A public roads and waterways authority mows embankments, ditch sides and flood banks that are too steep or too soft for a ridden machine. It needs a remote-controlled tracked flail mower, so that the operator stands clear of the slope and of thrown stones. Crews carry it on a small trailer and work far from any mains socket; their depots stock diesel. Many banks run down to open water, where a burst oil line counts as an incident. The work is wet, dusty and full of hidden stumps.

The authority buys by tender and keeps machines for ten years. Wearing parts must therefore be ordinary trade sizes, and depot fitters must be able to change them with hand tools. This is a mid-priced product, at 150 machines a year.

The maker is a typical machinery firm. It machines, cuts, forms, welds and assembles in house, and buys castings, forgings, mouldings, rubber goods, gears, coatings and electronics from regular suppliers.

| Need | Target or limit |
|---|---|
| Cutting width | 800 mm |
| Cutting height, set remotely | 30 to 180 mm |
| Length, width, height, head in any position | 1,800 x 1,300 x 1,050 mm at most |
| Mass | 450 kg at most |
| Mean ground pressure | 25 kPa at most |
| Clearance under the belly | 80 mm at least |
| Travel speed | 3.5 km/h at least |
| Slope, up, down and across | 25° |
| Full-load work per tank | 1 h at least |
| Stump against one side of the head | 3,000 N |
| Tree trunk against the head's side in a turn | 1,400 N |
| Branch at the front, or a hand at the top | 500 N |
| Cutter at rest after a stop or lost signal | 5 s at most |
| Reach to moving drive parts | ISO 13857 |

The designer's answer:

**Power on a bank with no socket**

The hard case is climbing 25° while cutting. I plan for 350 kg, but a first sum over the pieces comes nearer 400 kg, so I size the drives for that. The slope takes 400 × 9.81 × sin 25° = 1,660 N, and rolling at a tenth of the load square to the slope adds 360 N. At 4 km/h (1.11 m/s) that is 2.2 kW at the tracks, or about 2.8 kW of electricity. I allow 5.5 kW for the cutter.

Batteries alone would have to hold some 8.3 kWh for the hour. Sealed lead gives 41 Wh/kg, so they would weigh 200 kg and take the machine past 500 kg. Hydraulic track motors would do the job, but they put pressure hoses over open water. I choose a 9.6 kW air-cooled diesel. It drives the cutter by belt, and a 3 kW generator that feeds a 48 V battery. Two electric gearmotors and an electric actuator do the rest. An electric cutter would need a generator three times as large.

**Tracks**

Each side has a 150 mm rubber track on an idler, three rollers and a raised rear sprocket. With 690 mm on the ground, pressure is 400 × 9.81 / (2 × 690 × 150) = 0.019 N/mm², or 19 kPa. The sprocket's effective radius is 95.5 mm, so the climb asks 1,010 N × 0.0955 m = 96 N m a side. A 1,500 W motor on a 27:1 gearbox gives 110 N m rated and 175 N m peak. Its spring brake holds 8 × 27 = 216 N m before gear losses, where the slope asks 79.

The sprocket overhangs its two 6205 bearings. I take 3,000 N of track pull: the outer bearing carries 3,000 × 122.5 / 73 = 5.0 kN, and the 25 mm C45 axle bends at 97 MPa. The gearbox's hollow shaft only turns the axle; the bearings in their own housing locate it.

The chassis is a welded tub with 5 mm S355 walls, and two 50 × 50 × 3 mm tubes run through it to the track beams. If one tube carried a whole side at three times its weight, it would see 5,900 × 160 / 8,340 = 113 MPa, against 235 for S235. The batteries sit at the rear, opposite the head.

**A head that lifts without upsetting its belts**

The engine sits in the chassis and the rotor in a lifting head. If the hinge lay only 50 mm off the countershaft, the countershaft would travel 2 × 50 × sin 18.5° = 32 mm over the lift, and the belts would go slack or tight. So the head swings about the countershaft itself. Its tubular housing is one trunnion, and a 20 mm pin near the middle is the other; both run in greased bronze bushes.

Two cogged belts run from an electromagnetic clutch to the countershaft, and two more down to the rotor: 3,600 × 120 / 150 = 2,880 rpm. The flails reach 173 mm from the axis, so their tips run at 52 m/s. Each stage has a jockey on a screw-set slot. The generator has a belt of its own and slides to tighten it.

The rotor is a 90 × 5 mm drawn tube with sixteen pairs of flails in a double helix. Half a flail pulls 0.19 × 0.119 × 302² = 2.1 kN. A pair therefore shears its M10 bolt at 4,100 / (2 × 78.5) = 26 MPa. The right bearing locates the rotor, and the left one slides to take up welding error and heat. A slot in each side plate lets the rotor in from below.

The actuator pushes the hood 216 to 232 mm from the hinge. At full lift the head, about 86 kg with 10 kg of wet cuttings, asks roughly 96 × 9.81 × 0.35 / 0.223 = 1.5 kN of its 6 kN. A stump at a skid turns the head down and loads the actuator with 3,000 × 0.447 / 0.216 = 6.2 kN, plus 0.9 kN of weight; it holds 16 kN. Its upper pin lies in 40 mm slots, so on level ground it cannot press the skids down and jack the machine up. A folded strip closes the hood's nose into a box against twisting.

**Making 150 a year**

That number pays for welding fixtures, not press dies or moulds. Plates, posts, guards and covers are laser-cut, then folded or rolled where they need it. Shafts, hubs and housings are turned. Seats that must line up are bored or ground after welding. Pulleys are turned from cast-iron bar, except the large one on the countershaft, which is aluminium. Bearings are 6204, 6205 and 2206, belts are XPA, and keys and circlips are to DIN, so a depot can buy them anywhere.

**Wiring and stops**

Traction current runs from four 12 V batteries through a 100 A fuse and a contactor. A fifth battery starts the engine and feeds the controls, so a flat traction pack does not strand the machine. Most cables run inside the tub and the rear enclosure, with grommets in tray, bulkhead and cable posts. One contact of the stop button carries the current of contactor, clutch, fuel solenoid and starter relay, so no software stands between button and drives. A lost signal drops the same outputs.

**Assembly and service**

Chassis first, then wheels and final drives, actuator, the guard's lower half, generator and engine. The head is built complete with its rotor, offered to the posts and pinned; the countershaft housing then slides in from the right. Pulleys, belts and guards follow, then the battery tray as a unit, the tracks and the cage. For a belt change at the engine, the guard and the clutch's plug come off, and the belts slip over the clutch. A flail pair hangs on one bolt.

**Check against the brief**

- Cutting width: met, 802 mm. The stations lie 48 mm apart, so the flails sweep 82 + 15 × 48 = 802 mm; at 47 mm they would sweep 787 mm, 13 mm short. The tips pass 15 mm from each side plate and 7 mm from its weld nuts.
- Cutting height: met, 21 to 210 mm. The skids' soles sit 6 mm higher than their wear strips' lower face, which meets the ground as the head reaches its stop. With the soles themselves at that height, the strips would ground first and the lowest cut would be 21 + 6 = 27 mm.
- Size: met. Length is 1,634 mm and height 920 mm with the head fully raised; width is 1,140 mm.
- Mass: not shown. The estimate of 350 to 410 kg comes within 40 kg of the limit, so all pieces, cables, oil and fuel must be summed; the first machine must be weighed.
- Ground pressure: met, 19 kPa at 400 kg.
- Clearance: met, 100 mm under the lowest screw heads.
- Speed: met, 3,000 / 27 turns a minute × 0.6 m = 67 m/min, or 4.0 km/h.
- Slope: met for torque and holding, but missed on a long descent: 1.2 kW meets resistors for 2 × 500 W, which must become 1,100 W each. Across the slope it would tip only with its centre of mass above 495 / tan 25° = 1,060 mm, higher than the machine. Turning on the slope draws on peak torque, the head's overhang ahead of the idlers eats into stability nose down, the engine's oil supply at that tilt is unproven, and the climb asks the tracks for a grip of 2,020 / 3,560 = 0.57 on wet grass; all four are to be tested.
- Work per tank: about 5 litres at 3.2 l/h gives 1.6 h, to be tested.
- Stump: the actuator holds. The head's twist, which I put at about 1°, is to be tested.
- Trunk: to be tested. The S355 centre post sees 147 MPa, but the two 6 mm hinge arms see 700 × 138 / 368 = 262 MPa at their roots, and only if they share the load equally. One alone would see 525 MPa, past S355's 355, so their shares must be worked out before release, or the arms made thicker.
- Branch and hand: met. The front hoop's legs see 500 × 315 / (2 × 770) = 102 MPa, the middle of its cross tube at most 500 × 869 / (4 × 770) = 141 MPa, and one cage hoop alone 500 × 492 / (2 × 1,331) = 92 MPa, all below S235's 235.
- Cutter stop: about 3 s by the clutch's 10 N m brake, to be tested.
- ISO 13857: met. The belt guard's vent slots keep their distances. The generator cowl's slots lie only 9.5 mm from the fan, where 6 mm slots ask for 10 mm, so they are 4 mm wide, for which 2 mm is enough. Thirty-six of them open as much as twenty-four of 6 mm would; the generator's cooling is to be tested with them. The guard's face is closed over the countershaft pulley, whose smooth face would turn within reach in a window. The jockeys turn 60 and 81 mm behind their 11 mm slots, where 100 mm is asked, so a strip under each jockey's bolt shuts the slot and moves with the jockey, and the belts can still be tightened. The face of the guard's lower half runs on over the crankcase's corner, where about 12 mm would stay open. The gap behind it is 5.5 mm wide and at least 14 mm deep, where 10 mm is asked.
- Wet and dust: sealed bearings and drained guards, to be tested.
- Depot service: missed. Bearings, belts and fixings are standard, and the skids run on bolted wear strips that a depot can bend and drill from 50 × 6 mm flat bar. But flails with their steel bushes, sprockets and bronze bushes are the maker's own; times to be tested. Flails and sprockets must become catalogue parts, and the rotor's 802 mm sweep, its lowest cut and its balance then have to be worked out again. Bushes must become trade sizes, for which the 72 mm trunnion must measure 70 mm where it turns. Trade bushes of that bore are much longer than the post's 10 mm, so the post also needs a boss.
- Ten years' use: not shown. The authority must give its yearly hours, and bearing, belt and weld life be worked out from them.
- Thrown stones: not shown. The hood is open in front, so the throw must be measured to set the operator's distance.
- Price: not costed; the parts still have to be priced.

Two of the open points need more detail. The head does not follow bumps: drag on a skid turns it down, so the operator must lift it over rough ground. The authority must be asked whether its crews can work so. And on a 25° descent the motors return about 1.2 kW to two braking resistors rated 500 W each, so a very long bank can trip their thermal switches and stop the tracks. Both hang on one rail, where the chopper that opens first can put 57.5² / 3 = 1,100 W into its own resistor. Each must be rated for that. The right wall has only some 200 mm of free height for the two, so their fit and cooling must still be checked.

**Flails, sprockets, bushes and resistors**

The model that follows still has the maker's own flails, sprockets and bushes, and the 500 W resistors. The flails, sprockets and bushes hold up its release, because the authority asks for trade sizes. The larger resistors must be in place for the slope tests.

design.py (build123d, millimetres) builds the pieces and their assembly, and ends with product, the parts list, where each made piece names the folder of its shop programs. Part 1 of 5:

FILE: design.py
"""Remote-controlled tracked flail mower, 800 mm cut: diesel engine, electric tracks, electric head lift.

x runs rearward from the idler axles, y to the mower's right, z up from the ground. Pairs of sizes are (x, z).
The head's sizes are measured from the rotor's axis, with the skids' wear strips on the ground. Of two copies, the first is the left one.
"""

import math

from build123d import *


LEFT, RIGHT = SIDES = (-1, 1)
UP = (Align.CENTER, Align.CENTER, Align.MIN)
DOWN = (Align.CENTER, Align.CENTER, Align.MAX)

# ---- Materials ----
S235, S355, C45, CRMO4, DC01, IRON = "mild steel S235", "structural steel S355", "steel C45", "alloy steel 42CrMo4", "steel DC01", "cast iron"
ALUMINIUM, SHEET_ALUMINIUM, BRONZE, POM, RUBBER, ASA, FR4 = "aluminium 6061-T6", "aluminium 5052-H32", "phosphor bronze", "acetal (POM)", "rubber NR", "ASA", "FR4"

# ---- Standard faces ----
CLEAR = {4: 4.5, 5: 5.5, 6: 6.6, 8: 9, 10: 11, 12: 13.5}  # clearance holes, ISO 273
PITCH = {4: 0.7, 5: 0.8, 6: 1, 8: 1.25, 10: 1.5, 12: 1.75}
FLANGE_HEAD = {8: (13, 8.1, 18), 10: (15, 9.2, 22.3), 12: (16, 11.5, 26.6)}  # DIN 6921: flats, height, flange
HEX_HEAD = {6: (10, 4), 10: (16, 6.4), 12: (18, 7.5)}  # ISO 4017: flats, height
LOCK_NUT, METAL_LOCK_NUT = (16, 8.4, 11.4), (16, 7, 10)  # M10, ISO 7040 and ISO 7042: flats, height of the hexagon, height
SHOULDER_D, SHOULDER_THREAD, SHOULDER_NECK, SHOULDER_HEAD = 12, (10, 16), (7.9, 3), (18, 8)  # ISO 7379: diameter and length of each part
WELD_NUT = {8: (14, 6.5), 10: (17, 8)}  # DIN 928: side, height
CLINCH_HOLE, CLINCH_D, CLINCH_H, CLINCH_SHANK = 8.7, 11, 4, 0.9  # M6 self-clinching nut
B6204, B6205, B2206 = (20, 47, 14), (25, 52, 15), (30, 62, 20)  # ball bearings: bore, outside, width
RING_WALL = 4.3  # of a bearing's inner ring
CIRCLIP = {47: (49.5, 1.85, 1.75), 52: (55, 2.15, 2), 62: (65, 2.15, 2)}  # DIN 472: groove, its width, ring
SHAFT_CLIP = {20: (19, 1.3, 1.2), 30: (28.6, 1.6, 1.5)}  # DIN 471: groove, its width, ring
CLIP_SHAPE, CLIP_LUG_W, CLIP_HOLE = {20: (4, 2.6, 3.6), 30: (5, 3.5, 4.2)}, 4, 2  # DIN 471: height of the lugs, width of the back, gap
KEYS = {20: (6, 6, 3.5, 2.8), 25: (8, 7, 4, 3.3)}  # DIN 6885 by shaft: width, height, depth in shaft, in hub
KEY_L, SMALL_KEY_L, AXLE_KEY_L, CRANK_KEY_L = 25, 20, 45, 80
SEAT_OVER, SLIDE_UNDER, SEAT_UNDER = 0.01, 0.02, 0.02  # shafts: k5 under bearings, g6 under hubs; housings: N7; two tight rings want C3 clearance
LEAD = 0.5  # lead-in chamfer
FOLD_PLAY, BOLT_PLAY, WELD_PLAY = 0.5, 0.25, 0.2  # each side: between folded and coated faces; where bolts then draw them in; round what is set in a hole and welded
END_TAP, END_DRILL = 26, 32  # depth of the thread in a shaft's end, and of its hole
END_WASHER_D, END_WASHER_T, END_GAP = 36, 6, 1  # the hub stands proud of its shaft by END_GAP
BELT_W, BELT_H, BELT_TOP, BELT_ANGLE = 12.7, 10, 2.8, 38  # SPA section; BELT_TOP lies above the pitch line
GROOVE_DEEP, GROOVE_PITCH, GROOVE_EDGE = 11, 15, 10  # SPA grooves, ISO 4183
PANEL_HOLE = 22.3  # 22 mm panel switches
M12_HOLE, M12_THREAD, M12_FLANGE, M12_TAIL, M12_FACE, M12_NUT = 16.2, 16, (20, 3), 14, 10, (19, 3)  # M12 sockets, IEC 61076-2, in their M16 x 1.5 shell

# ---- Tracks ----
TRACK_Y, TRACK_W, TRACK_LINKS = 495, 150, 36
TRACK_BODY, TRACK_CORD, TREAD_H = 14, 5.5, 13
TREAD_L, TREAD_W, TREAD_IN = 26, 58, 13  # one tread block, and how far from the middle it starts
HORN_GAP, HORN_W, HORN_L, HORN_H = 26, 11, 24, 18
WINDOW_L, WINDOW_W = 35, 16
IDLER_R, ROLLER_R, SPROCKET_R = 90, 62, 90
IDLER = (0, TREAD_H + TRACK_BODY + IDLER_R)
ROLLERS = [(x, TREAD_H + TRACK_BODY + ROLLER_R) for x in (185, 445, 690)]
SPROCKET = (712, 265)
SPROCKET_T, TEETH, TOOTH_H, TOOTH_ROOT, TOOTH_TIP = 12, 10, 12, 27, 13
SPROCKET_PCD, SPROCKET_BOLTS, SPROCKET_PILOT, SPROCKET_WINDOW_R, SPROCKET_WINDOW_D = 72, 5, 42, 68, 20
WHEEL_W, WHEEL_HUB_D, WHEEL_SPAN, WHEEL_BORE = 82, 57, 42, 41  # WHEEL_SPAN lies between the two bearings
ROLLER_GROOVE, ROLLER_RIM, IDLER_RIM, IDLER_WINDOWS, IDLER_WINDOW_R, IDLER_WINDOW_D = 54, 10, 20, 6, 59, 30
AXLE_COLLAR_D = 25
BEAM_W, BEAM_T, BEAM_TOP, BEAM_LOW = 110, 4, 170, 52
BEAM_FRONT, BEAM_HEEL, BEAM_TAIL, BEAM_TAIL_TOP = -55, 720, (768, 150), 752
BEAM_SLOT_END, BEAM_MOUTH, BEAM_MOUTH_W, BEAM_NOTCH, BEAM_NOTCH_W = 50, 140, 54, 650, 60
FORK_T, FORK_H, FORK_BACK, FORK_NOSE, FORK_DROP = 5, 60, 100, -20, 20
PUSH_W, PUSH_T, PUSH_R, PUSH_END, SCREW_Z, LUG_TOP = 50, 8, 12, 318, 201, 218
SCREW_LUG_X, SCREW_L = 368, 160
SCREW_LUG_FOOT, WEB_T, WEB_LOW = 60, 6, 100

# ---- Chassis ----
WALL_Y, WALL_T, WALL_R, DECK_Y, DECK_Z = 335, 5, 8, 400, 380
TUB_FRONT, TUB_REAR, TUB_LOW = -125, 905, 105
TUB_HEEL, TUB_KNEE, TUB_LIP, FLOOR_T, FLOOR_R = 820, 190, 200, 2.5, 4
TUB_IN = WALL_Y - WALL_T
FLOOR_Z = TUB_LOW + FLOOR_T
CROSS, CROSS_T, CROSS_X, CROSS_Z = 50, 3, (255, 590), 140
CROSS_L = 2 * TRACK_Y - BEAM_W
FRONT_TUBE, FRONT_TUBE_Z = 40, 180
FRONT_TUBE_X = TUB_FRONT + FLOOR_T + FRONT_TUBE / 2
GUSSET_T, GUSSET_TOP, GUSSET_KNEE = 6, 300, (412, 255)
BED_Y, BED_W, BED_T, BED_WINDOW, SOCKET_WAY = 15, 210, 4, (100, 130), 34
POST_T, POST_Y, POST_R, POST_EYE_R, POST_NECK = 10, -61, 116, 26, 40
POST_EAR = [((-50, 456), 22), ((-28, 446), 20)]  # the crest over the generator: centres and radii
POST_WINDOW, POST_WINDOW_AT, POST_STOP = (190, 40), (50, 150), (201, 212)  # the stop's face lies between these heights
SIDE_POST_EYE_R, SIDE_POST_LOW, SIDE_POST_REAR, SIDE_POST_WINDOW, SIDE_POST_WINDOW_AT = 56, 240, 10, 76, (-62, 312)
HINGE_NIPPLE_ANGLE, BUSH_WAY = 60, 4  # grease for the two bushes
CABLE_POST_T, LOW_RUN, RUN_EDGE = 6, 183, 16
RUN_YS = {"actuator": 157, "sense": 183, "plus": 209, "minus": 235}  # the cables over the cross tubes
ADJUST = (-10, 20)  # the generator slides forward to tighten its belt, and back to take it off
CAGE_D, CAGE_T, CAGE_Y, CAGE_R, CAGE_TIE_D = 32, 2, 378, 70, 25
CAGE_X, CAGE_SPAN, CAGE_KNEE, CAGE_TOP, CAGE_LEAN, CAGE_TIE_SPAN = 362, 580, 560, 878, 40, 320
FOOT_L, FOOT_W, FOOT_T, FOOT_BOLTS = 120, 44, 6, 90

# ---- Bearing housings: one square flange and one outside diameter serve all five ----
FLANGE, FLANGE_T, FLANGE_R, FLANGE_BOLTS, HOUSING_D, PILOT_PLAY = 120, 8, 12, 92, 72, 0.4
HOUSING_BORE, SHAFT_BODY_D, NOSE_D, SPIGOT = 46, 30, 38, 4
AXLE_END, AXLE_SEATS, AXLE_SEAL, AXLE_NECK, AXLE_NECK_D = 466, (365, 438), (NOSE_D, 52, 7), 355, 64  # along y
HUB_FLANGE_D, HUB_FLANGE_T, HUB_D, HUB_END = 96, 12, 50, 510
GEARBOX_W, GEARBOX_R, GEARBOX_OFFSET, GEARBOX_SLEEVE, GEAR_WHEEL = 75, 74, 85, 40, (60, 280, 300)
MOTOR_D, MOTOR_L, BRAKE_D, BRAKE_L = 115, 170, 96, 44

# ---- Head ----
PIVOT = (-150, 492)  # the hinge, on the countershaft's line
HINGE = (214, 297)  # the same line, from the rotor
HEAD_POSE, HEAD_LIFT = 8, 37  # degrees above the ground stop: as it stands, and at the actuator's end switch
HEAD_IN, PLATE_T, HOOD_T = 416, 6, 3
HEAD_OUT = HEAD_IN + PLATE_T
PLATE_R, PLATE_SLOT, EAR_R = 236, 46, 82
PLATE_LOW = [(226, -58), (151, -113), (40, -168), (-30, -168), (-100, -125), (-205, -55), (-250, 5), (-264, 40), (-264, 68)]
PLATE_SHOULDER = [(165, PLATE_R), (226, 190)]
HOOD = [(-260, 28), (-260, 64), (-218, 64), (-158, 166), (-55, 228), (80, 228), (175, 130), (212, 20), (212, -100)]  # the rear leg keeps the flap out of the flails
STIFFENER_T, STIFFENER_R, STIFFENER_X = 2.5, 4, -200
STIFFENER_DRAIN_D, STIFFENER_DRAIN_X, STIFFENER_DRAIN_Y = 6, -218, 300
ARM_T, ARM_GAP, ARM_ROOT, TRUNNION_ARM_Y, TRUNNION_ARM_R, HINGE_PAD = 6, 15, (0.4, 0.85), 312, 52, (128, 80)
HINGE_PIN_D, HINGE_HEAD_D, HINGE_HEAD_H, HINGE_BUSH_D, TRUNNION_BUSH_D = 20, 30, 6, 25, 80
BUSH_LIP, BUSH_COLLAR, BUSH_PLAY, HINGE_PRESS, TRUNNION_PRESS = 2, 8, 0.08, 0.05, 0.1
RIB, RIB_T, RIB_X, RIB_Y, RIB_L, RIB_BOLTS = 25, 3, 12, -290, 124, 100
SKID = [(205, -108), (0, -204), (-217, -84), (-263, 11)]  # the sole's outer face, on which the wear strip lies
SKID_W, SKID_T, SKID_R, SKID_TAB_W, SKID_TAB_H = 55, 6, 124, 36, 35
WEAR_W, WEAR_T, WEAR_END, WEAR_BOLTS = 50, 6, 207, (25, 187)  # flat bar under each sole; it ends so far along the second run, and has one bolt on either run, well above the ground
SKID_TABS = [(0, 63), (1, 147), (2, 58)]  # which run of the sole, and how far along it
HOOP_D, HOOP_T, HOOP_R, HOOP_L, HOOP_FOOT, HOOP_ANGLE = 25, 2, 60, 390, (-113, 85), 121
HOOP_Y = HEAD_OUT + HOOP_D / 2
HOOP_BAR_D, HOOP_BARS, HOOP_BOLTS, HOOP_BOLT_OFF, HOOP_TAB_EDGE = 22, (142, 265), (20, 75), 40, 18
FLAP_T, FLAP_H, FLAP_W, FLAP_R, FLAP_Z, FLAP_BOLTS, FLAP_PITCH, STRIP_H, STRIP_T = 5, 135, 796, 3, -25, 5, 180, 30, 3
ROTOR_D, ROTOR_T, ROTOR_L, DISC_T, DISC_Y, DISC_PLAY = 90, 5, 796, 10, 378, 0.4  # drawn tube, EN 10305-1
WEIGHT_T, WEIGHT_H, WEIGHT_ARC, WEIGHT_Y = 10, 12, 60, 386
STUB_D, STUB_SPIGOT, ROTOR_SEAT, HOUSING_IN, HOUSING_END, ROTOR_HOUSING_BORE = 40, 35, 444, 392, 472, 56
THROAT_D, THROAT_END, ROTOR_FLOAT, LEFT_HOUSING_END = 43, 408, 3, 477  # the left bearing slides in its housing by ROTOR_FLOAT either way
RINGS, RING_W, RING_DEEP = (448, 456), 2, 1  # the two grooves round the left housing
CAP_D, CAP_H, CAP_RIM_D, CAP_RIM_H, NIPPLE_Y, NIPPLE_ANGLE = 58, 7, 70, 3, 436, 150
CAP_PLUG, CAP_PLUG_D, CAP_WALL, CAP_SLITS, CAP_SLIT = 9.5, 61.9, 1.2, 12, (3, 9)  # its slit skirt
BEAD_D, BEAD_AT, BEAD_GROOVE = 62.6, (-7, -6.5), (62.9, -8.3, -6.3)  # its snap bead, from the housing's end; the back bears on the groove's edge and draws the cap home
STATIONS, STATION_PITCH, STATION_TURN, PIN_R = 16, 48, 45, 72  # a double helix
LUG_T, LUG_GAP, LUG_R, LUG_FOOT = 6, 12.5, 15, 44
FLAIL_T, FLAIL_W, FLAIL_KNEE, FLAIL_SPREAD, FLAIL_R, FLAIL_BEVEL, FLAIL_LAND = 5, 40, 64, 37, 13, 30, 1
FLAIL_BUSH_D, FLAIL_BUSH_BORE, FLAIL_BUSH_L, FLAIL_BOLT_L, FLAIL_SHANK = 16, 10.2, 12, 40, 22
RAM_Y, RAM_FOOT, RAM_EYE, RAM_LUG_T, RAM_LUG_R = 20, (194, 153), (229, 65), 6, 18
RAM_TOE = 27  # the foot lugs' toes ahead of their pin, clear of the actuator's gear case
RAM_SHUT, RAM_PIN_L, RAM_HOLE, FLOAT = 345, 50, 12.3, 40  # the actuator carries the head at its cut, and slots of FLOAT keep it from pressing the skids down
FOOT_PIN_PLAY, FLOAT_PIN_PLAY = 0.2, 1.5  # end play of the actuator's pins over their welded lugs: the foot's stands still, the head's slides with its nut tight on the shoulder
RAM_EYE_W, RAM_ROD, RAM_TUBE, RAM_MOTOR, RAM_OFF, RAM_CAN, RAM_GEAR = 36, 35, 50, 62, 58, 120, 60

# ---- Belt drives ----
CRANK, CRANK_H, ENGINE_FACE, CRANK_END = (372, 370), 145, 118, 221
ENGINE_FEET = [(x, BED_Y + y) for x in (-75, 75) for y in (-65, 65)]  # M10
GENERATOR, GENERATOR_D, GENERATOR_L, GENERATOR_BOLTS, GENERATOR_PILOT, GENERATOR_SHAFT = (-60, 335), 190, 120, 92, 50, 42
GENERATOR_FACE, GENERATOR_LEAD, LEAD_SLOT = POST_Y - POST_T / 2, 75, 22
SPINDLE_BORE, SPINDLE_SEATS, SPINDLE_END, COLLAR_D, COLLAR_T, COLLAR_GAP = 43, (40, 106), 126, 124, 2, 2
COWL_R, COWL_T, COWL_L, COWL_GAP, COWL_FLAT, COWL_SCREW_R = 113, 1.5, 144, 6, 6, 80
STAR_AT, STAR_IN, STAR_OUT, STAR_W, STAR_RAYS = 56, 13, 42, 4, 12  # ISO 13857 asks 2 behind a slot of up to 4
CLUTCH_PD, MAIN_PD, HEAD_PD, CRANK_PD, GENERATOR_PD = 120, 150, 125, 100, 80  # pitch diameters
GENERATOR_BELT_Y, MAIN_BELT_Y, HEAD_BELT_Y = 139, 162, 486  # the first groove of each drive
MAIN_FACE_Y, MAIN_FACE_D, MAIN_RECESS = 134, 166, (44, 15)
MAIN_FACE_T, MAIN_WAIST_D, HEAD_RECESS = 6, 110, (88, 16)
CLUTCH_D, CLUTCH_DISC, CLUTCH_GAP, COIL_D, COIL_SPAN, STAY_R, STAY_L, TAB_W, TAB_T = 140, 10, 0.4, 130, (204, 220), 98, 100, 30, 4
TRUNNION_START, TRUNNION_BORE, COUNTER_SEATS = 195, 48, (198, 449)
COUPLING_D, COUPLING_HUB_L, COUPLING_GAP, JAWS, JAW_R, SPIDER_T = 40, 25, 16, 3, 9, 12  # jaw coupling, size 19
SMALL_NOSE_D, SET_SCREW_L, GROOVE_SCREW_L = 32, 8, 12
JOCKEY_PD, JOCKEY_POST_D, JOCKEY_TRAVEL, JOCKEY_LOBE_R = 100, 28, 55, 28  # both jockeys run inside their belts' slack run
HEAD_SLACK, HEAD_TAKEN, MAIN_SLACK, MAIN_TAKEN = (236, -55), 33, (185, 331), 28  # each slot's slack end, the head's along and across its belts, and how far new belts take the jockey
SLOT_COVER, SLOT_COVER_T = (126, 24), 2  # long enough to shut a jockey's slot from either end of its travel
JACK_L, JACK_LUG, JACK_OUT, JACK_OFF = 80, (30, 28, 10), 14, 20  # the screw that pushes a jockey along its slot
GUARD_T, GUARD_R, GUARD_END_R, GUARD_IN, GUARD_OUT, GUARD_WRAP, GUARD_FACE_L = 1.5, 97, 88, 125, 263, (204, -8), 430
VENTS, VENT_START, VENT_PITCH, VENT_LINE, VENT_OFF, VENT_L, VENT_W = 5, 130, 44, 7, 30, 52, 8  # ISO 13857: nothing moves within 20 of these slots
SHORT_VENT, SHORT_VENT_L = (106, 46), 24
SLIM_VENTS, SLIM_VENT_W = 3, 3.5  # the lower row's last ones, over the generator's belt; ISO 13857 asks 2 behind a slot of up to 4
BRACKET_AT, BRACKET_W, BRACKET_T, JOCKEY_BRACKET_W, BRACKET_SCREW_OFF, BRACKET_SCREW_ZS, JACK_WAY = (440, 410), 50, 5, 90, 34, (360, 240), 48
PAN_CORNERS, PAN_LAP, PAN_DROP, PAN_TOP, PAN_LOW_TOP, PAN_HEEL = (-110, 400), 28, 45, -62, 255, 310  # the guard's lower half; PAN_TOP lies across the belts' line, and up to PAN_HEEL its face covers the crankcase's corner
NOSE_SCREW, PAN_FEET, PAN_DRAINS, PAN_DRAIN = (60, -80), [(-98, 150), (-98, 240)], (-40, 150, 320), (8, 90)
BELT_WAY_R, CLUTCH_WAY = 90, 50  # room for a belt to pass the main pulley's face; the clutch lead's grommet, up the pan's rear wall
COVER_T, COVER_END_R, COVER_BULGE_R, COVER_OUT, COVER_POSTS, COVER_POST_D = 2, 90, 66, 530, [(102, 30), (268, 36)], 20  # the outer side of the head belts' guard
BACK_T, BACK_GAP, BACK_WAY, BACK_ALONG, BACK_LOW = 1.5, 1, 44, [(170, 60), (300, -66)], (38, -70)  # its back: water leaves by BACK_GAP; screws along the belts, and beside the rotor's slot

# ---- Rear enclosure and electrics ----
BULKHEAD_X, BULKHEAD_TOP = 665, 580
TRAY_T, TRAY_Z, TRAY_LIP, TRAY_BOLTS, TRAY_BOLT_Z = 2, 345, 29, (700, 870), 356
LID_T, LID_Y, LID_TOP, LID_RIDGE, LID_EAVE, LID_SCREW_Y, LID_SCREW_Z = 1.5, 338, 585, 735, 532, 120, (562, 364)
HANDLE_X, HANDLE_Y, HANDLE_L, HANDLE_H, HANDLE_D = 700, 238, 88, 24, 8
STOP_AT, KEY_AT, AERIAL_AT = (800, 205), (800, 280), (700, 100)  # (x, y)
BATTERY, BATTERY_X, BATTERY_Y, BATTERY_PITCH, BATTERIES, POLE = (181, 77, 167), 807, -88, 77, 5, (-76, 20)  # 12 V 20 Ah
STRAP_W, STRAP_T, STRAP_FOOT, CRADLE_H = 40, 2, 32, 12
FOAM_T, FOAM_GAP = 6, 4  # foam tape in front of, beside and over the batteries takes up their tolerance
STUD_D, STUD_H, STUD_OFF, SOCKET_D, SOCKET_H, SOCKET_X = 10, 10, 18, 12, 8, 694  # terminals
DRIVER_SOCKETS = {"minus": -60, "plus": -30, "second minus": 20, "signal": 50}  # along the driver's top edge
LIFT_SOCKETS = {"minus": -22, "plus": 0, "signal": 22}
DRIVER, DRIVER_Y, DRIVER_Z, DRIVER_SCREWS = (190, 92, 42), 155, 431, 170
LIFT_DRIVER, RECEIVER, RECEIVER_AT = (74, 74, 32), (56, 28, 14), (280, 520)
CONTACTOR, CONTACTOR_AT, FUSE, FUSE_AT = (62, 46, 70), (752, 152), (58, 30, 34), (866, 152)
KEY_FUSE, KEY_FUSE_AT, LIFT_FUSE_AT, KEY_STUD_OFF, SENSOR_AT = (40, 24, 24), (810, 166), (762, 196), 10, (860, 195)
REGULATOR, REGULATOR_AT, UNIT_SCREW_EDGE, GENERATOR_SOCKET_Y = (130, 90, 55), (60, 209), 8, 170
RESISTOR, RESISTOR_X, RESISTOR_ZS = (300, 60, 30), 405, (230, 310)  # braking resistors, cooled by the right wall
RESISTOR_FOOT, RESISTOR_SCREWS, RESISTOR_LEAD, RESISTOR_RIBS = (335, 2), 318, 18, (6, 3, 2)  # foot: length, thickness; ribs: count, groove's width and depth
DRIVER_PLUG, DRIVER_PLUG_PITCH = (36, 22), 9
BOX, BOX_AT, BOX_T, BOX_WALL, BOX_BOSS, BOX_CORNER = (150, 100, 30), (818, 267), 3, 5, 10, 8
BOARD, PLUG_PITCH, PLUG_ROW = (122, 80, 1.6), 26, 28
BOX_LID_T, LID_HOLE, GASKET, GASKET_ROOM = 3, 3.4, 3, 2  # the lid squeezes its foam gasket into GASKET_ROOM
AIR_SLOT, AIR_PITCH, AIR_OUT, AIR_OUT_L, AIR_OUT_Z = 6, 14, 40, 60, 488  # air leaves high in the cover's back
AIR_IN, AIR_IN_L = [(-305, 9), (-122, 7), (38, 7)], 32  # and comes in under the drivers: first y and count of each row
WALL_GROMMET, LEAD_GROMMET, GUARD_GROMMET = (35, 25, TRAY_T, 40, 2.2), (20, 10, CABLE_POST_T, 24, 2.2), (20, 10, GUARD_T, 24, 2.2)  # hole, bore, panel, flange and its thickness
TRAY_WAYS, BULKHEAD_WAYS = [*((SOCKET_X - 3, y) for y in (-DRIVER_Y, 0, DRIVER_Y)), (714, 222)], [(288, 450), (66, 519)]  # cable ways


# ---------------------------------------------------------------- geometry
def polar(r, angle, at=(0, 0)):
    return (at[0] + r * math.cos(math.radians(angle)), at[1] + r * math.sin(math.radians(angle)))


def bearing_of(a, b):
    return math.degrees(math.atan2(b[1] - a[1], b[0] - a[0]))


def between(a, b, share):
    return (a[0] + (b[0] - a[0]) * share, a[1] + (b[1] - a[1]) * share)


def beside(at, angle, along, aside):
    """The point that lies so far along a line from `at`, and so far to its left."""
    return polar(aside, angle + 90, polar(along, angle, at))


def square(pitch, at=(0, 0)):
    return [(at[0] + i * pitch / 2, at[1] + k * pitch / 2) for i in SIDES for k in SIDES]


def flat(at, y, turn=0):
    """The place of a piece that is drawn on the XZ plane, turned from +x toward +z."""
    return Pos(at[0], y, at[1]) * Rot(0, -turn, 0)


def across(at, y, way=RIGHT):
    """The place of a round piece whose z axis points across the mower."""
    return Location(Plane(origin=(at[0], y, at[1]), x_dir=(1, 0, 0), z_dir=(0, way, 0)))


def along(x, y, z, way=1):
    """The place of a piece whose z axis points along the mower; its x axis lies across."""
    return Location(Plane(origin=(x, y, z), x_dir=(0, way, 0), z_dir=(way, 0, 0)))


def upright(x, y, z, way=1):
    return Location(Plane(origin=(x, y, z), x_dir=(1, 0, 0), z_dir=(0, 0, way)))


def in_seat(d, z):
    """The place of a key in a shaft of diameter d on the z axis."""
    return Location(Plane(origin=(d / 2 - KEYS[d][2], 0, z), x_dir=(0, 0, 1), z_dir=(1, 0, 0)))


def rounded(points, radii):
    """The edges of a line through the points, with each corner rounded."""
    edges, last = [], points[0]
    for a, b, c, r in zip(points, points[1:], points[2:], radii):
        come, turn = bearing_of(a, b), (bearing_of(b, c) - bearing_of(a, b) + 180) % 360 - 180
        reach, hand = r * math.tan(math.radians(abs(turn) / 2)), math.copysign(90, turn)
        start, end = polar(-reach, come, b), polar(reach, come + turn, b)
        middle = polar(r, come - hand + turn / 2, polar(r, come + hand, start))
        edges += [Edge.make_line(last, start), Edge.make_three_point_arc(start, middle, end)]
        last = end
    return edges + [Edge.make_line(last, points[-1])]


def folded(points, t, r):
    """The section of a folded sheet with inside radius r. The points run along one face, and the metal lies to their left."""
    ways = [bearing_of(a, b) for a, b in zip(points, points[1:])]
    turns = [(b - a + 180) % 360 - 180 for a, b in zip(ways, ways[1:])]
    other = [polar(t / math.cos(math.radians(turn / 2)), way + 90 + turn / 2, p) for p, way, turn in zip(points, [ways[0], *ways], [0, *turns, 0])]
    ends = [Edge.make_line(points[k], other[k]) for k in (0, -1)]
    return Face(Wire(rounded(points, [r + t * (turn > 0) for turn in turns]) + rounded(other, [r + t * (turn < 0) for turn in turns]) + ends))


def wrap(wheels, grow=0):
    """The edges of a band that runs anticlockwise round wheels (centre, radius); a negative radius presses on its back."""
    wheels = [(at, r + grow) for at, r in wheels]
    normals = [bearing_of(a, b) - math.degrees(math.acos((ra - rb) / math.dist(a, b))) for (a, ra), (b, rb) in zip(wheels, wheels[1:] + wheels[:1])]
    edges = []
    for k, ((a, ra), (b, rb)) in enumerate(zip(wheels, wheels[1:] + wheels[:1])):
        come, go = normals[k - 1], normals[k]
        swept = (go - come) % 360 - 360 * (ra < 0)
        edges += [Edge.make_three_point_arc(*(polar(ra, come + swept * share, a) for share in (0, 0.5, 1))), Edge.make_line(polar(ra, go, a), polar(rb, go, b))]
    return edges


def hull(wheels, grow=0):
    return Face(Wire(wrap(wheels, grow)))


def eye_on(foot, at, r):
    """A lug's outline: from the foot's points, which run anticlockwise, up round an eye."""
    go, back = (bearing_of(at, p) + way * math.degrees(math.acos(r / math.dist(at, p))) for p, way in ((foot[-1], 1), (foot[0], -1)))
    crown = [polar(r, go + (back - go) % 360 * share, at) for share in (0, 0.5, 1)]
    line = [crown[2], *foot, crown[0]]
    return Face(Wire([*(Edge.make_line(a, b) for a, b in zip(line, line[1:])), Edge.make_three_point_arc(*crown)]))


def touch(point, at, r, way):
    """Where a line from the point touches a circle; way is 1 if the circle then lies to the line's left."""
    return polar(r, bearing_of(at, point) + way * math.degrees(math.acos(r / math.dist(at, point))), at)


def steps(*rows):
    """A turned outline from rows (diameter, from z, to z)."""
    return [(d / 2, z) for d, *ends in rows for z in ends]


def half_section(outside, inside=None):
    """What a turned piece is revolved from: outside and bore as (radius, z), both in rising z."""
    points = [*outside, *(inside or [(0, outside[0][1]), (0, outside[-1][1])])[::-1]]
    with BuildSketch(Plane.XZ) as section:
        Polygon(*(p for p, q in zip(points, points[1:] + points[:1]) if math.dist(p, q) > 1e-6), align=None)
    return section.sketch


def rims(part, *places):
    """The round edges at these (diameter, z)."""
    return [e for e in part.edges().filter_by(GeomType.CIRCLE) if any(abs(2 * e.radius - d) < 0.1 and abs(e.arc_center.Z - z) < 0.01 for d, z in places)]


def end_rims(part):
    """The round edges of both end faces."""
    ends = part.edges().filter_by(GeomType.CIRCLE).group_by(Axis.Z)
    return ends[0] + ends[-1]


def end_hole(d, z, way):
    """The tapped hole in a shaft's end at z; way points into the shaft."""
    core = (d - PITCH[d]) / 2
    line = [(0, 0), (d / 2, 0), (d / 2, END_TAP), (core, END_TAP), (core, END_DRILL), (0, END_DRILL + 0.6 * core)]
    with BuildPart() as hole:
        with BuildSketch(Plane.XZ):
            Polygon(*((r, z + way * depth) for r, depth in line), align=None)
        revolve(axis=Axis.Z)
    return hole.part


def key_seat(d, z, length):
    width, _, deep, _ = KEYS[d]
    with BuildPart() as seat:
        with BuildSketch(Plane.YZ.offset(d / 2 - deep)):
            with Locations((0, z)):
                SlotOverall(length, width, rotation=90)
        extrude(amount=2 * deep)
    return seat.part


def keyway(d):
    width, _, _, deep = KEYS[d]
    with BuildPart() as way:
        Box(d / 2 + deep, width, 2 * TRACK_Y + TRACK_W, align=(Align.MIN, Align.CENTER, Align.CENTER))
    return way.part


def seat_for(bearing):
    return bearing[1] - SEAT_UNDER


def clip_seat(bearing, start, end):
    """Rows of a bore that takes a bearing at start, a circlip behind it, and runs on to end."""
    d, behind = seat_for(bearing), start + bearing[2]
    groove, slot, _ = CIRCLIP[bearing[1]]
    return [(d, behind), (groove, behind, behind + slot), (d, behind + slot, end)]


def clip_land(d, behind, end):
    """Rows of a shaft's seat that takes a circlip at behind, and runs on to end."""
    groove, slot, _ = SHAFT_CLIP[d]
    return [(d + SEAT_OVER, behind), (groove, behind, behind + slot), (d + SEAT_OVER, behind + slot, end)]


def v_rim(pitch_d, first, count):
    """A pulley's rim as (radius, z), with its first groove at z = first."""
    top, slope = pitch_d / 2 + BELT_TOP, math.tan(math.radians(BELT_ANGLE / 2))
    floor, half = pitch_d / 2 - GROOVE_DEEP, BELT_W / 2 - (BELT_TOP + GROOVE_DEEP) * slope
    middles = [first + k * GROOVE_PITCH for k in range(count)]
    grooves = [p for z in middles for p in ((top, z - BELT_W / 2), (floor, z - half), (floor, z + half), (top, z + BELT_W / 2))]
    return [(top, first - GROOVE_EDGE), *grooves, (top, middles[-1] + GROOVE_EDGE)]


# ---- Sizes that follow from the others ----
TRACK_WHEELS = [(SPROCKET, SPROCKET_R), (IDLER, IDLER_R), (ROLLERS[-1], ROLLER_R)]
HEAD = flat(PIVOT, 0, -HEAD_POSE) * Pos(-HINGE[0], 0, -HINGE[1])
HEAD_SLOPE = bearing_of((0, 0), HINGE)
MAIN_SPAN, MAIN_SLOPE = math.dist(PIVOT, CRANK), bearing_of(PIVOT, CRANK)
JOCKEY, JOCKEY_ENDS = beside((0, 0), HEAD_SLOPE, HEAD_SLACK[0], HEAD_SLACK[1] - HEAD_TAKEN), [beside((0, 0), HEAD_SLOPE, HEAD_SLACK[0], HEAD_SLACK[1] - far) for far in (0, JOCKEY_TRAVEL)]
MAIN_JOCKEY, MAIN_JOCKEY_SLOT = ((MAIN_SLACK[0], MAIN_SLACK[1] - far) for far in (MAIN_TAKEN, JOCKEY_TRAVEL / 2))
COVER_SCREWS = [beside((0, 0), HEAD_SLOPE, *p) for p in COVER_POSTS]
BACK_SCREWS = [*(beside((0, 0), HEAD_SLOPE, *p) for p in BACK_ALONG), *((k * BACK_LOW[0], BACK_LOW[1]) for k in SIDES)]
COVER_IN = HEAD_OUT + BACK_T + BACK_GAP
COVER_WHEELS = [((0, 0), COVER_END_R), (JOCKEY_ENDS[1], COVER_BULGE_R), (HINGE, GUARD_R)]
GUARD_WHEELS = [((0, 0), GUARD_R), ((MAIN_SPAN, 0), GUARD_END_R)]
GUARD_SCREWS = [(MAIN_SLACK[0] - BRACKET_SCREW_OFF, BRACKET_SCREW_ZS[0]), BRACKET_AT]
PAN_SCREWS = [(MAIN_SLACK[0] + k * BRACKET_SCREW_OFF, BRACKET_SCREW_ZS[1]) for k in SIDES]
PAN_Z, PAN_IN = FRONT_TUBE_Z + FRONT_TUBE / 2, GUARD_IN - GUARD_T
PAN_FLOOR = [(x, PAN_Z) for x in PAN_CORNERS]
PAN_TOUCHES = [touch(PAN_FLOOR[0], PIVOT, GUARD_R + FOLD_PLAY + GUARD_T, -1), touch(PAN_FLOOR[1], CRANK, GUARD_END_R + FOLD_PLAY + GUARD_T, 1)]
PAN_RISES = [bearing_of(corner, end) for corner, end in zip(PAN_FLOOR, PAN_TOUCHES)]
COIL_Y = sum(COIL_SPAN) / 2
CLUTCH_GROMMET = flat(PAN_FLOOR[1], COIL_Y, PAN_RISES[1]) * Pos(CLUTCH_WAY, 0, GUARD_T)
COWL_WHEELS = [((k * COWL_FLAT / 2, 0), COWL_R - COWL_FLAT / 2) for k in SIDES]
COWL_SCREWS = [polar(COWL_SCREW_R, a) for a in (30, 150, 270)]
SKID_RUNS = [bearing_of(a, b) for a, b in zip(SKID, SKID[1:])]
SKID_BOLTS = [beside(SKID[run], SKID_RUNS[run], far, -SKID_T - SKID_TAB_H) for run, far in SKID_TABS]
WEAR_SPOTS = [flat(polar(far, SKID_RUNS[run], SKID[run]), 0, SKID_RUNS[run]) for run, far in enumerate(WEAR_BOLTS)]  # on the sole's outer face, with z pointing outward
HOOP_SCREWS = [beside(HOOP_FOOT, HOOP_ANGLE, far, -HOOP_BOLT_OFF) for far in HOOP_BOLTS]
FLAP_YS = [(k - (FLAP_BOLTS - 1) / 2) * FLAP_PITCH for k in range(FLAP_BOLTS)]
CAGE_FEET = [CAGE_X + k * CAGE_SPAN / 2 for k in SIDES]
CAGE_BOLTS = [x + k * FOOT_BOLTS / 2 for x in CAGE_FEET for k in SIDES]
CAGE_LINE = [(-CAGE_SPAN / 2, DECK_Z + FOOT_T), (-CAGE_SPAN / 2, CAGE_KNEE), (CAGE_LEAN - CAGE_SPAN / 2, CAGE_TOP)]
CAGE_LINE += [(-x, z) for x, z in CAGE_LINE[::-1]]
HOOP_LINE = [(0, -HOOP_Y), (HOOP_L, -HOOP_Y), (HOOP_L, HOOP_Y), (0, HOOP_Y)]
BED_Z = CRANK[1] - CRANK_H
BEAM_IN = BEAM_W - 2 * BEAM_T
AXLE_L = FORK_W = BEAM_IN - 2 * BOLT_PLAY
IDLER_AXLE_L = FORK_W - 2 * FORK_T - BOLT_PLAY  # the fork's legs spring
SPROCKET_FACE = TRACK_Y - SPROCKET_T / 2
HUB_START, SLEEVE_START, SLEEVE_END = AXLE_SEATS[1] + B6205[2], TUB_IN - GEARBOX_W, TUB_IN - 1
AXLE_KEYS = (SLEEVE_END - AXLE_KEY_L / 2 - 4, HUB_END - AXLE_KEY_L / 2 - 5)
PULLEY_START, PULLEY_RIM = ROTOR_SEAT + B2206[2], (HEAD_BELT_Y - GROOVE_EDGE, HEAD_BELT_Y + GROOVE_PITCH + GROOVE_EDGE)
PULLEY_END = PULLEY_RIM[1] - HEAD_RECESS[1]
PULLEY_KEY, MAIN_KEY = (PULLEY_START + PULLEY_END) / 2, MAIN_FACE_Y + MAIN_RECESS[1] + KEY_L / 2 + 6
SPINDLE_FACE = POST_Y + POST_T / 2 + FLANGE_T
COUPLING_Y = GENERATOR_FACE + GENERATOR_SHAFT + COUPLING_GAP / 2
COUPLING_KEYS = [COUPLING_Y + k * (COUPLING_GAP + COUPLING_HUB_L) / 2 for k in SIDES]
CROSS_SHAFT_END = GENERATOR_BELT_Y + GROOVE_EDGE - END_GAP
SMALL_KEY = CROSS_SHAFT_END - SMALL_KEY_L / 2 - 4
JOCKEY_SEAT = PULLEY_RIM[0] + 2
JOCKEY_CLIP, MAIN_JOCKEY_Y = JOCKEY_SEAT + 2 * B6204[2], HEAD_BELT_Y + GROOVE_PITCH + MAIN_BELT_Y  # the main jockey is the head's, turned end for end about MAIN_JOCKEY_Y / 2
STOP_X = PIVOT[0] - HINGE[0] + HOOD[-1][0] + 0.2
FOOT_FORK, FLOAT_FORK = (RAM_PIN_L - 2 * RAM_LUG_T - play for play in (FOOT_PIN_PLAY, FLOAT_PIN_PLAY))
STRAP_HALF, STRAP_Y, CRADLE_X = (BATTERIES * BATTERY_PITCH + FOAM_GAP) / 2 + STRAP_T, BATTERY_Y + FOAM_GAP / 2, BATTERY_X - FOAM_GAP / 2
STRAP_SCREWS = [k * (STRAP_HALF + STRAP_FOOT - 12) for k in SIDES]
LID_LINE = [(BULKHEAD_X, LID_SCREW_Z[0] - 12), (BULKHEAD_X, LID_TOP - LID_T), (LID_RIDGE, LID_TOP - LID_T), (TUB_REAR, LID_EAVE - LID_T), (TUB_REAR, LID_SCREW_Z[1] - 12)]
LID_SLOPE = bearing_of(*LID_LINE[2:4])
BOX_POSTS = [(i * (BOX[0] / 2 - BOX_CORNER), k * (BOX[1] / 2 - BOX_CORNER)) for i in SIDES for k in SIDES]
BOX_FEET = [(k * BOX[0] / 4, 0) for k in SIDES]
PLUG_ROWS = {-1: ("coil", "right driver", "left driver", "lift", "receiver"), 1: ("engine", "clutch", "stop", "supply")}
PLUGS = {name: ((i - (len(row) - 1) / 2) * PLUG_PITCH, k * PLUG_ROW) for k, row in PLUG_ROWS.items() for i, name in enumerate(row)}
POWER_PLUGS = ("clutch", "stop", "supply")
BOARD_TOP = BOX[2] - M12_TAIL
BATTERY_Z = TRAY_Z + STRAP_T
RESISTOR_HOLES = [(RESISTOR_X + k * RESISTOR_SCREWS / 2, z) for z in RESISTOR_ZS for k in SIDES]


def unit_screws(size, at=(0, 0)):
    return [(at[0] + k * (size[0] / 2 - UNIT_SCREW_EDGE), at[1]) for k in SIDES]


TRAY_SCREWS = [p for unit in ((CONTACTOR, CONTACTOR_AT), (FUSE, FUSE_AT), (FUSE, SENSOR_AT), (KEY_FUSE, KEY_FUSE_AT), (KEY_FUSE, LIFT_FUSE_AT)) for p in unit_screws(*unit)]
BULKHEAD_SCREWS = [*unit_screws(LIFT_DRIVER, (0, DRIVER_Z)), *unit_screws(RECEIVER, RECEIVER_AT)]
REGULATOR_SCREWS = [(REGULATOR_AT[0], REGULATOR_AT[1] + far) for far, _ in unit_screws(REGULATOR)]


def in_guard(at):
    """A place (x, z), along and across the main belts' line."""
    return beside((0, 0), -MAIN_SLOPE, at[0] - PIVOT[0], at[1] - PIVOT[1])


def on_guard(far, aside):
    return beside(PIVOT, MAIN_SLOPE, far, aside)


def on_roof(at):
    """A place on the cover's sloping roof, over (x, y)."""
    return flat(LID_LINE[2], at[1], LID_SLOPE) * Pos(at[0] - LID_RIDGE, 0, LID_T)


# ---------------------------------------------------------------- chassis
def side_wall():
    with BuildPart() as wall:
        with BuildSketch(Plane.YZ.offset(TUB_FRONT)):
            add(folded([(0, TUB_LOW), (0, DECK_Z), (DECK_Y - TUB_IN, DECK_Z)][::-1], WALL_T, WALL_R))
        extrude(amount=TUB_REAR - TUB_FRONT)
        with BuildSketch(Plane.XZ):
            Polygon((TUB_HEEL, TUB_LOW), (TUB_REAR, TUB_LOW), (TUB_REAR, TUB_KNEE), align=None)
            with Locations(SPROCKET):
                Circle((HOUSING_D + PILOT_PLAY) / 2)
            with Locations(*square(FLANGE_BOLTS, SPROCKET)):
                Circle(CLEAR[10] / 2)
            with Locations(*((x, CROSS_Z) for x in CROSS_X)):
                RectangleRounded(CROSS + PILOT_PLAY, CROSS + PILOT_PLAY, CROSS_T)
            with Locations(*((x, TRAY_BOLT_Z) for x in TRAY_BOLTS)):
                Circle(CLEAR[8] / 2)
        extrude(amount=-WALL_T, mode=Mode.SUBTRACT)
        with Locations(*((x, CAGE_Y - TUB_IN, DECK_Z) for x in CAGE_BOLTS)):
            Hole(CLEAR[8] / 2, WALL_T)
    return wall.part


def make_right_wall():
    with BuildPart() as wall:
        add(side_wall())
        with Locations(*(across(at, WALL_T) for at in RESISTOR_HOLES)):
            Hole(5 / 2, WALL_T)  # M5
    return wall.part


def make_left_wall():
    with BuildPart() as wall:
        add(side_wall())
        mirror(about=Plane.XZ, mode=Mode.REPLACE)
    return wall.part


def make_floor_pan():
    with BuildPart() as pan:
        with BuildSketch(Plane.XZ):
            add(folded([(TUB_FRONT, TUB_LIP), (TUB_FRONT, TUB_LOW), (TUB_HEEL, TUB_LOW), (TUB_REAR, TUB_KNEE), (TUB_REAR, DECK_Z)], FLOOR_T, FLOOR_R))
        extrude(amount=TUB_IN, both=True)
        with BuildSketch(Plane.XY.offset(TUB_LOW)):
            with Locations(*((CRANK[0] + x, y) for x, y in ENGINE_FEET)):
                Circle(SOCKET_WAY / 2)  # a socket reaches the engine bolts, and water drains
            with Locations(*REGULATOR_SCREWS):
                Circle(CLEAR[5] / 2)
        extrude(amount=FLOOR_T, mode=Mode.SUBTRACT)
        with Locations(*(along(TUB_REAR, k * LID_SCREW_Y, LID_SCREW_Z[1]) for k in SIDES)):
            Hole(CLINCH_HOLE / 2, FLOOR_T)
    return pan.part


def box_tube(size, length):
    with BuildPart() as tube:
        with BuildSketch(Plane.XZ):
            RectangleRounded(size, size, 2 * CROSS_T)
            RectangleRounded(size - 2 * CROSS_T, size - 2 * CROSS_T, CROSS_T, mode=Mode.SUBTRACT)
        extrude(amount=length / 2, both=True)
    return tube.part


def make_cross_tube():
    return box_tube(CROSS, CROSS_L)


def make_front_tube():
    with BuildPart() as tube:
        add(box_tube(FRONT_TUBE, 2 * TUB_IN))
        with Locations(*((x - FRONT_TUBE_X, y, FRONT_TUBE / 2) for x, y in PAN_FEET)):
            Hole(6 / 2, CROSS_T)  # M6, for the guard
    return tube.part


def make_gusset():
    with BuildPart() as gusset:
        with BuildSketch(Plane.YZ):
            Polygon((WALL_Y, CROSS_Z + CROSS / 2), (CROSS_L / 2, CROSS_Z + CROSS / 2), GUSSET_KNEE, (WALL_Y, GUSSET_TOP), align=None)
        extrude(amount=GUSSET_T / 2, both=True)
    return gusset.part


def make_engine_bed():
    low = CROSS_Z + CROSS / 2
    with BuildPart() as bed:
        with BuildSketch(Plane.YZ.offset(CROSS_X[0] - CROSS / 2)):
            add(folded([(BED_W / 2, low), (BED_W / 2, BED_Z), (-BED_W / 2, BED_Z), (-BED_W / 2, low)], BED_T, BED_T))
        extrude(amount=CROSS_X[1] - CROSS_X[0] + CROSS)
        with BuildSketch(Plane.XY.offset(BED_Z)):
            with Locations(*((CRANK[0] + x, y - BED_Y) for x, y in ENGINE_FEET)):
                Circle(CLEAR[10] / 2)
            with Locations(((CRANK[0] + ENGINE_FEET[-1][0] + CROSS_X[1]) / 2 + 10, 0)):
                RectangleRounded(*BED_WINDOW, FLANGE_R)
        extrude(amount=-BED_T, mode=Mode.SUBTRACT)
    return bed.part


def sliding(width, places):
    """Slots for what slides with the generator."""
    with BuildSketch() as slots:
        with Locations(*((x + sum(ADJUST) / 2, z) for x, z in places)):
            SlotCenterToCenter(ADJUST[1] - ADJUST[0], width)
    return slots.sketch


def hinge_nipple(eye_r):
    """The place of the grease nipple on a post's eye."""
    return flat(PIVOT, 0, HINGE_NIPPLE_ANGLE) * along(eye_r, 0, 0)


def grease_way(eye_r):
    with BuildPart() as way:
        with Locations(hinge_nipple(eye_r)):
            Cylinder(6 / 2, 9, align=DOWN)  # M6
            Cylinder(5 / 2, eye_r, align=DOWN)
    return way.part

def make_centre_post():
    """Carries the generator, the head's hinge at its top, and the head's lower stop on its nose."""
    front, rear = FRONT_TUBE_X + FRONT_TUBE / 2, CROSS_X[0] - CROSS / 2
    nose = [(STOP_X, POST_STOP[1]), (STOP_X, POST_STOP[0]), (front - FRONT_TUBE, POST_STOP[0])]
    foot = [(front - FRONT_TUBE, PAN_Z), (front, PAN_Z), (front, FLOOR_Z), (rear, FLOOR_Z), (rear, CROSS_Z + CROSS / 2)]
    with BuildPart() as post:
        with BuildSketch(Plane.XZ):
            Polygon(*nose, *foot, (GENERATOR[0] + POST_R, TUB_LIP), GENERATOR, align=None)
            with Locations(GENERATOR):
                Circle(POST_R)
            add(hull(POST_EAR))
            add(hull([(between(GENERATOR, PIVOT, 0.4), POST_NECK), (PIVOT, POST_EYE_R)]))  # the hinge's eye
            with Locations(PIVOT):
                Circle(HINGE_BUSH_D / 2, mode=Mode.SUBTRACT)
            with Locations(POST_WINDOW_AT):
                SlotOverall(*POST_WINDOW, mode=Mode.SUBTRACT)
            add(sliding(GENERATOR_PILOT + 1, [GENERATOR]), mode=Mode.SUBTRACT)
            add(sliding(CLEAR[8], square(GENERATOR_BOLTS, GENERATOR)), mode=Mode.SUBTRACT)
            with Locations(GENERATOR):
                SlotCenterPoint(((GENERATOR_LEAD + ADJUST[1]) / 2, 0), (0, 0), LEAD_SLOT, mode=Mode.SUBTRACT)
        extrude(amount=POST_T / 2, both=True)
        add(grease_way(POST_EYE_R), mode=Mode.SUBTRACT)
    return post.part


def make_side_post():
    with BuildPart() as post:
        with BuildSketch(Plane.XZ):
            add(eye_on([(TUB_FRONT + FLOOR_T, SIDE_POST_LOW), (SIDE_POST_REAR, SIDE_POST_LOW), (SIDE_POST_REAR, DECK_Z - WALL_T - WALL_R)], PIVOT, SIDE_POST_EYE_R))
            with Locations(PIVOT):
                Circle(TRUNNION_BUSH_D / 2, mode=Mode.SUBTRACT)
            with Locations(SIDE_POST_WINDOW_AT):
                Circle(SIDE_POST_WINDOW / 2, mode=Mode.SUBTRACT)
        extrude(amount=POST_T / 2, both=True)
        add(grease_way(SIDE_POST_EYE_R), mode=Mode.SUBTRACT)
    return post.part


def make_ram_foot():
    rear = CROSS_X[0] - CROSS / 2
    with BuildPart() as lug:
        with BuildSketch(Plane.XZ):
            add(eye_on([(RAM_FOOT[0] - RAM_TOE, FLOOR_Z), (rear, FLOOR_Z), (rear, CROSS_Z + RAM_LUG_R)], RAM_FOOT, RAM_LUG_R))
            with Locations(RAM_FOOT):
                Circle(RAM_HOLE / 2, mode=Mode.SUBTRACT)
        extrude(amount=RAM_LUG_T / 2, both=True)
    return lug.part


def make_guard_bracket():
    with BuildPart() as bracket:
        with BuildSketch(Plane.YZ):
            add(folded([(GUARD_OUT, BRACKET_AT[1] + 14), (GUARD_OUT, DECK_Z), (CAGE_Y, DECK_Z)], BRACKET_T, BRACKET_T))
        extrude(amount=BRACKET_W / 2, both=True)
        with Locations(across((0, BRACKET_AT[1]), GUARD_OUT + BRACKET_T)):
            Hole(CLEAR[6] / 2, BRACKET_T)
    return bracket.part


def make_jockey_bracket():
    """Stands on the floor and lies on the deck. It carries the main jockey and both halves of the guard."""
    with BuildPart() as bracket:
        with BuildSketch(Plane.YZ.offset(MAIN_SLACK[0])):
            add(folded([(CAGE_Y, DECK_Z + BRACKET_T), (GUARD_OUT, DECK_Z + BRACKET_T), (GUARD_OUT, FLOOR_Z)], BRACKET_T, BRACKET_T))
        extrude(amount=JOCKEY_BRACKET_W / 2, both=True)
        with BuildSketch(Plane.XZ.offset(-GUARD_OUT)):
            with Locations(MAIN_JOCKEY_SLOT):  # takes belts from 1514 to 1554 long
                SlotCenterToCenter(JOCKEY_TRAVEL, CLEAR[10], rotation=90)
            with Locations(GUARD_SCREWS[0], *PAN_SCREWS):
                Circle(CLEAR[6] / 2)
        extrude(amount=-BRACKET_T, mode=Mode.SUBTRACT)
    return bracket.part


def make_jack_lug():
    """Stands on the plane y = 0."""
    with BuildPart() as lug:
        with BuildSketch() as outline:
            Rectangle(*JACK_LUG[:2], align=(Align.CENTER, Align.MIN))
            fillet(outline.vertices().group_by(Axis.Y)[-1], JACK_LUG[2])
            with Locations((0, JACK_OUT)):
                Circle(10 / 2, mode=Mode.SUBTRACT)  # M10
        extrude(amount=JACK_LUG[2])
    return lug.part


def make_cable_post():
    first, *_, last = RUN_YS.values()
    with BuildPart() as post:
        with BuildSketch(Plane.YZ) as outline:
            with Locations((first - RUN_EDGE, CROSS_Z + CROSS / 2)):
                Rectangle(last - first + 2 * RUN_EDGE, LOW_RUN + RUN_EDGE - CROSS_Z - CROSS / 2, align=(Align.MIN, Align.MIN))
            fillet(outline.vertices().group_by(Axis.Y)[-1], FLANGE_R)
            with Locations(*((y, LOW_RUN) for y in RUN_YS.values())):
                Circle(LEAD_GROMMET[0] / 2, mode=Mode.SUBTRACT)
        extrude(amount=CABLE_POST_T / 2, both=True)
    return post.part


def bush(bore, outside, press):
    """A bronze bush that stands proud of its post on both sides; z = 0 is the post's middle. Pressing it in closes its bore to the nominal size."""
    half = POST_T / 2
    with BuildPart() as part:
        revolve(half_section(steps((outside + press, -half - BUSH_LIP, half), (outside + BUSH_COLLAR, half, half + BUSH_LIP)), steps((bore + press, -half - BUSH_LIP, half + BUSH_LIP))), Axis.Z)
        chamfer(end_rims(part), LEAD)
        with Locations(along(outside, 0, 0)):
            Cylinder(BUSH_WAY / 2, outside, align=DOWN, mode=Mode.SUBTRACT)  # lies under the grease nipple
    return part.part


def make_hinge_bush():
    return bush(HINGE_PIN_D, HINGE_BUSH_D, HINGE_PRESS)


def make_trunnion_bush():
    return bush(HOUSING_D, TRUNNION_BUSH_D, TRUNNION_PRESS)


def bent_tube(line, plane, d, wall, r):
    with BuildPart() as tube:
        path = plane * Wire(rounded(line, [r] * len(line)))
        with BuildSketch(Plane(path @ 0, z_dir=path % 0)):
            Circle(d / 2)
            Circle(d / 2 - wall, mode=Mode.SUBTRACT)
        sweep(path=path)
    return tube.part


def coped_tube(d, wall, span, mate):
    """A tube along y between two tubes of diameter mate, which run along x, span apart."""
    with BuildPart() as tube:
        with BuildSketch(Plane.XZ):
            Circle(d / 2)
            Circle(d / 2 - wall, mode=Mode.SUBTRACT)
        extrude(amount=span / 2 - math.sqrt(mate**2 - (d - 2 * wall) ** 2) / 2, both=True)
        with Locations(*((0, k * span / 2, 0) for k in SIDES)):
            Cylinder(mate / 2, 2 * d, rotation=(0, 90, 0), mode=Mode.SUBTRACT)
    return tube.part


def make_cage_hoop():
    return bent_tube(CAGE_LINE, Plane.XZ, CAGE_D, CAGE_T, CAGE_R)


def make_cage_tie():
    return coped_tube(CAGE_TIE_D, CAGE_T, 2 * CAGE_Y, CAGE_D)


def make_cage_foot():
    with BuildPart() as foot:
        with BuildSketch():
            RectangleRounded(FOOT_L, FOOT_W, 8)
            Circle(CLEAR[6] / 2, mode=Mode.SUBTRACT)  # vents the tube
            with GridLocations(FOOT_BOLTS, 0, 2, 1):
                Circle(CLEAR[8] / 2, mode=Mode.SUBTRACT)
        extrude(amount=FOOT_T)
    return foot.part


# ---------------------------------------------------------------- track units
def make_track_beam():
    half = BEAM_W / 2
    with BuildPart() as beam:
        with BuildSketch(Plane.YZ.offset(BEAM_FRONT)):
            add(folded([(half, BEAM_LOW), (half, BEAM_TOP), (-half, BEAM_TOP), (-half, BEAM_LOW)], BEAM_T, BEAM_T))
        extrude(amount=BEAM_TAIL[0] - BEAM_FRONT)
        with BuildSketch(Plane.XZ):
            Polygon((BEAM_HEEL, BEAM_LOW), (BEAM_TAIL[0], BEAM_LOW), BEAM_TAIL, align=None)
            Polygon(BEAM_TAIL, (BEAM_TAIL[0], BEAM_TOP), (BEAM_TAIL_TOP, BEAM_TOP), (BEAM_TAIL_TOP, BEAM_TOP - 2 * BEAM_T), align=None)
            with Locations(*ROLLERS):
                Circle(CLEAR[12] / 2)
            with Locations((BEAM_FRONT, IDLER[1])):
                SlotCenterToCenter(2 * (BEAM_SLOT_END - BEAM_FRONT), CLEAR[12])
        extrude(amount=half, both=True, mode=Mode.SUBTRACT)
        with BuildSketch(Plane.XY.offset(BEAM_TOP)):
            with Locations((BEAM_FRONT, 0)):
                RectangleRounded(2 * (BEAM_MOUTH - BEAM_FRONT), BEAM_MOUTH_W, 8)
            with Locations((BEAM_TAIL[0], 0)):
                RectangleRounded(2 * (BEAM_TAIL[0] - BEAM_NOTCH), BEAM_NOTCH_W, 8)
        extrude(amount=-BEAM_T, mode=Mode.SUBTRACT)
    return beam.part


def make_screw_lug():
    with BuildPart() as lug:
        with BuildSketch(Plane.XZ):
            add(folded([(0, LUG_TOP), (0, BEAM_TOP), (SCREW_LUG_FOOT, BEAM_TOP)], PUSH_T, PUSH_R))
        extrude(amount=PUSH_W / 2, both=True)
        with Locations(along(PUSH_T, 0, SCREW_Z)):
            Hole(CLEAR[12] / 2, PUSH_T)
    return lug.part


def make_beam_web():
    """Carries a cross tube's load over to the beam's outer cheek."""
    with BuildPart() as web:
        with BuildSketch(Plane.YZ) as outline:
            with Locations((0, WEB_LOW)):
                Rectangle(BEAM_IN, BEAM_TOP - BEAM_T - WEB_LOW, align=(Align.CENTER, Align.MIN))
            chamfer(outline.vertices().group_by(Axis.Y)[-1], WEB_T)
        extrude(amount=WEB_T / 2, both=True)
    return web.part


def make_idler_fork():
    """The idler's axle is bolted between its legs, which bear on the beam's slotted cheeks; z = 0 is the axle's height."""
    half = FORK_W / 2
    with BuildPart() as fork:
        with BuildSketch(Plane.XY.offset(-FORK_DROP)):
            add(folded([(FORK_NOSE, -half), (FORK_BACK, -half), (FORK_BACK, half), (FORK_NOSE, half)], FORK_T, FORK_T))
        extrude(amount=FORK_H)
        with BuildSketch(Plane.XZ):
            Circle(CLEAR[12] / 2)
        extrude(amount=half, both=True, mode=Mode.SUBTRACT)
    return fork.part


def make_push_bar():
    with BuildPart() as bar:
        with BuildSketch(Plane.XZ):
            add(folded([(FORK_BACK + PUSH_T, IDLER[1]), (FORK_BACK + PUSH_T, BEAM_TOP), (PUSH_END, BEAM_TOP), (PUSH_END, LUG_TOP)], PUSH_T, PUSH_R))
        extrude(amount=PUSH_W / 2, both=True)
        with Locations(along(PUSH_END, 0, SCREW_Z)):
            Hole(CLEAR[12] / 2, PUSH_T)
    return bar.part


def make_wheel_hub():
    half, shoulder = WHEEL_W / 2, -WHEEL_SPAN / 2 - B6204[2]
    with BuildPart() as hub:
        bore = steps((WHEEL_BORE, -half, shoulder), (seat_for(B6204), shoulder), *clip_seat(B6204, WHEEL_SPAN / 2, half))
        revolve(half_section(steps((WHEEL_HUB_D, -half, half)), bore), Axis.Z)
        chamfer(end_rims(hub), LEAD)
    return hub.part


def tube_disc(d, t, windows=0):
    """A disc that is welded round a hub of WHEEL_HUB_D."""
    with BuildPart() as disc:
        with BuildSketch():
            Circle(d / 2)
            Circle(WHEEL_HUB_D / 2 + WELD_PLAY, mode=Mode.SUBTRACT)
            if windows:
                with PolarLocations(IDLER_WINDOW_R, windows):
                    Circle(IDLER_WINDOW_D / 2, mode=Mode.SUBTRACT)
        extrude(amount=t / 2, both=True)
    return disc.part


def make_roller_disc():
    return tube_disc(2 * ROLLER_R, ROLLER_RIM)


def make_idler():
    return tube_disc(2 * IDLER_R, IDLER_RIM, IDLER_WINDOWS)


def fixed_axle(length):
    half, collar, seat = length / 2, WHEEL_SPAN / 2, B6204[0] + SEAT_OVER
    with BuildPart() as axle:
        revolve(half_section(steps((seat, -half, -collar), (AXLE_COLLAR_D, -collar, collar), (seat, collar, half))), Axis.Z)
        chamfer(end_rims(axle), LEAD)
        add([end_hole(12, k * half, -k) for k in SIDES], mode=Mode.SUBTRACT)
    return axle.part


def make_wheel_axle():
    return fixed_axle(AXLE_L)


def make_idler_axle():
    return fixed_axle(IDLER_AXLE_L)
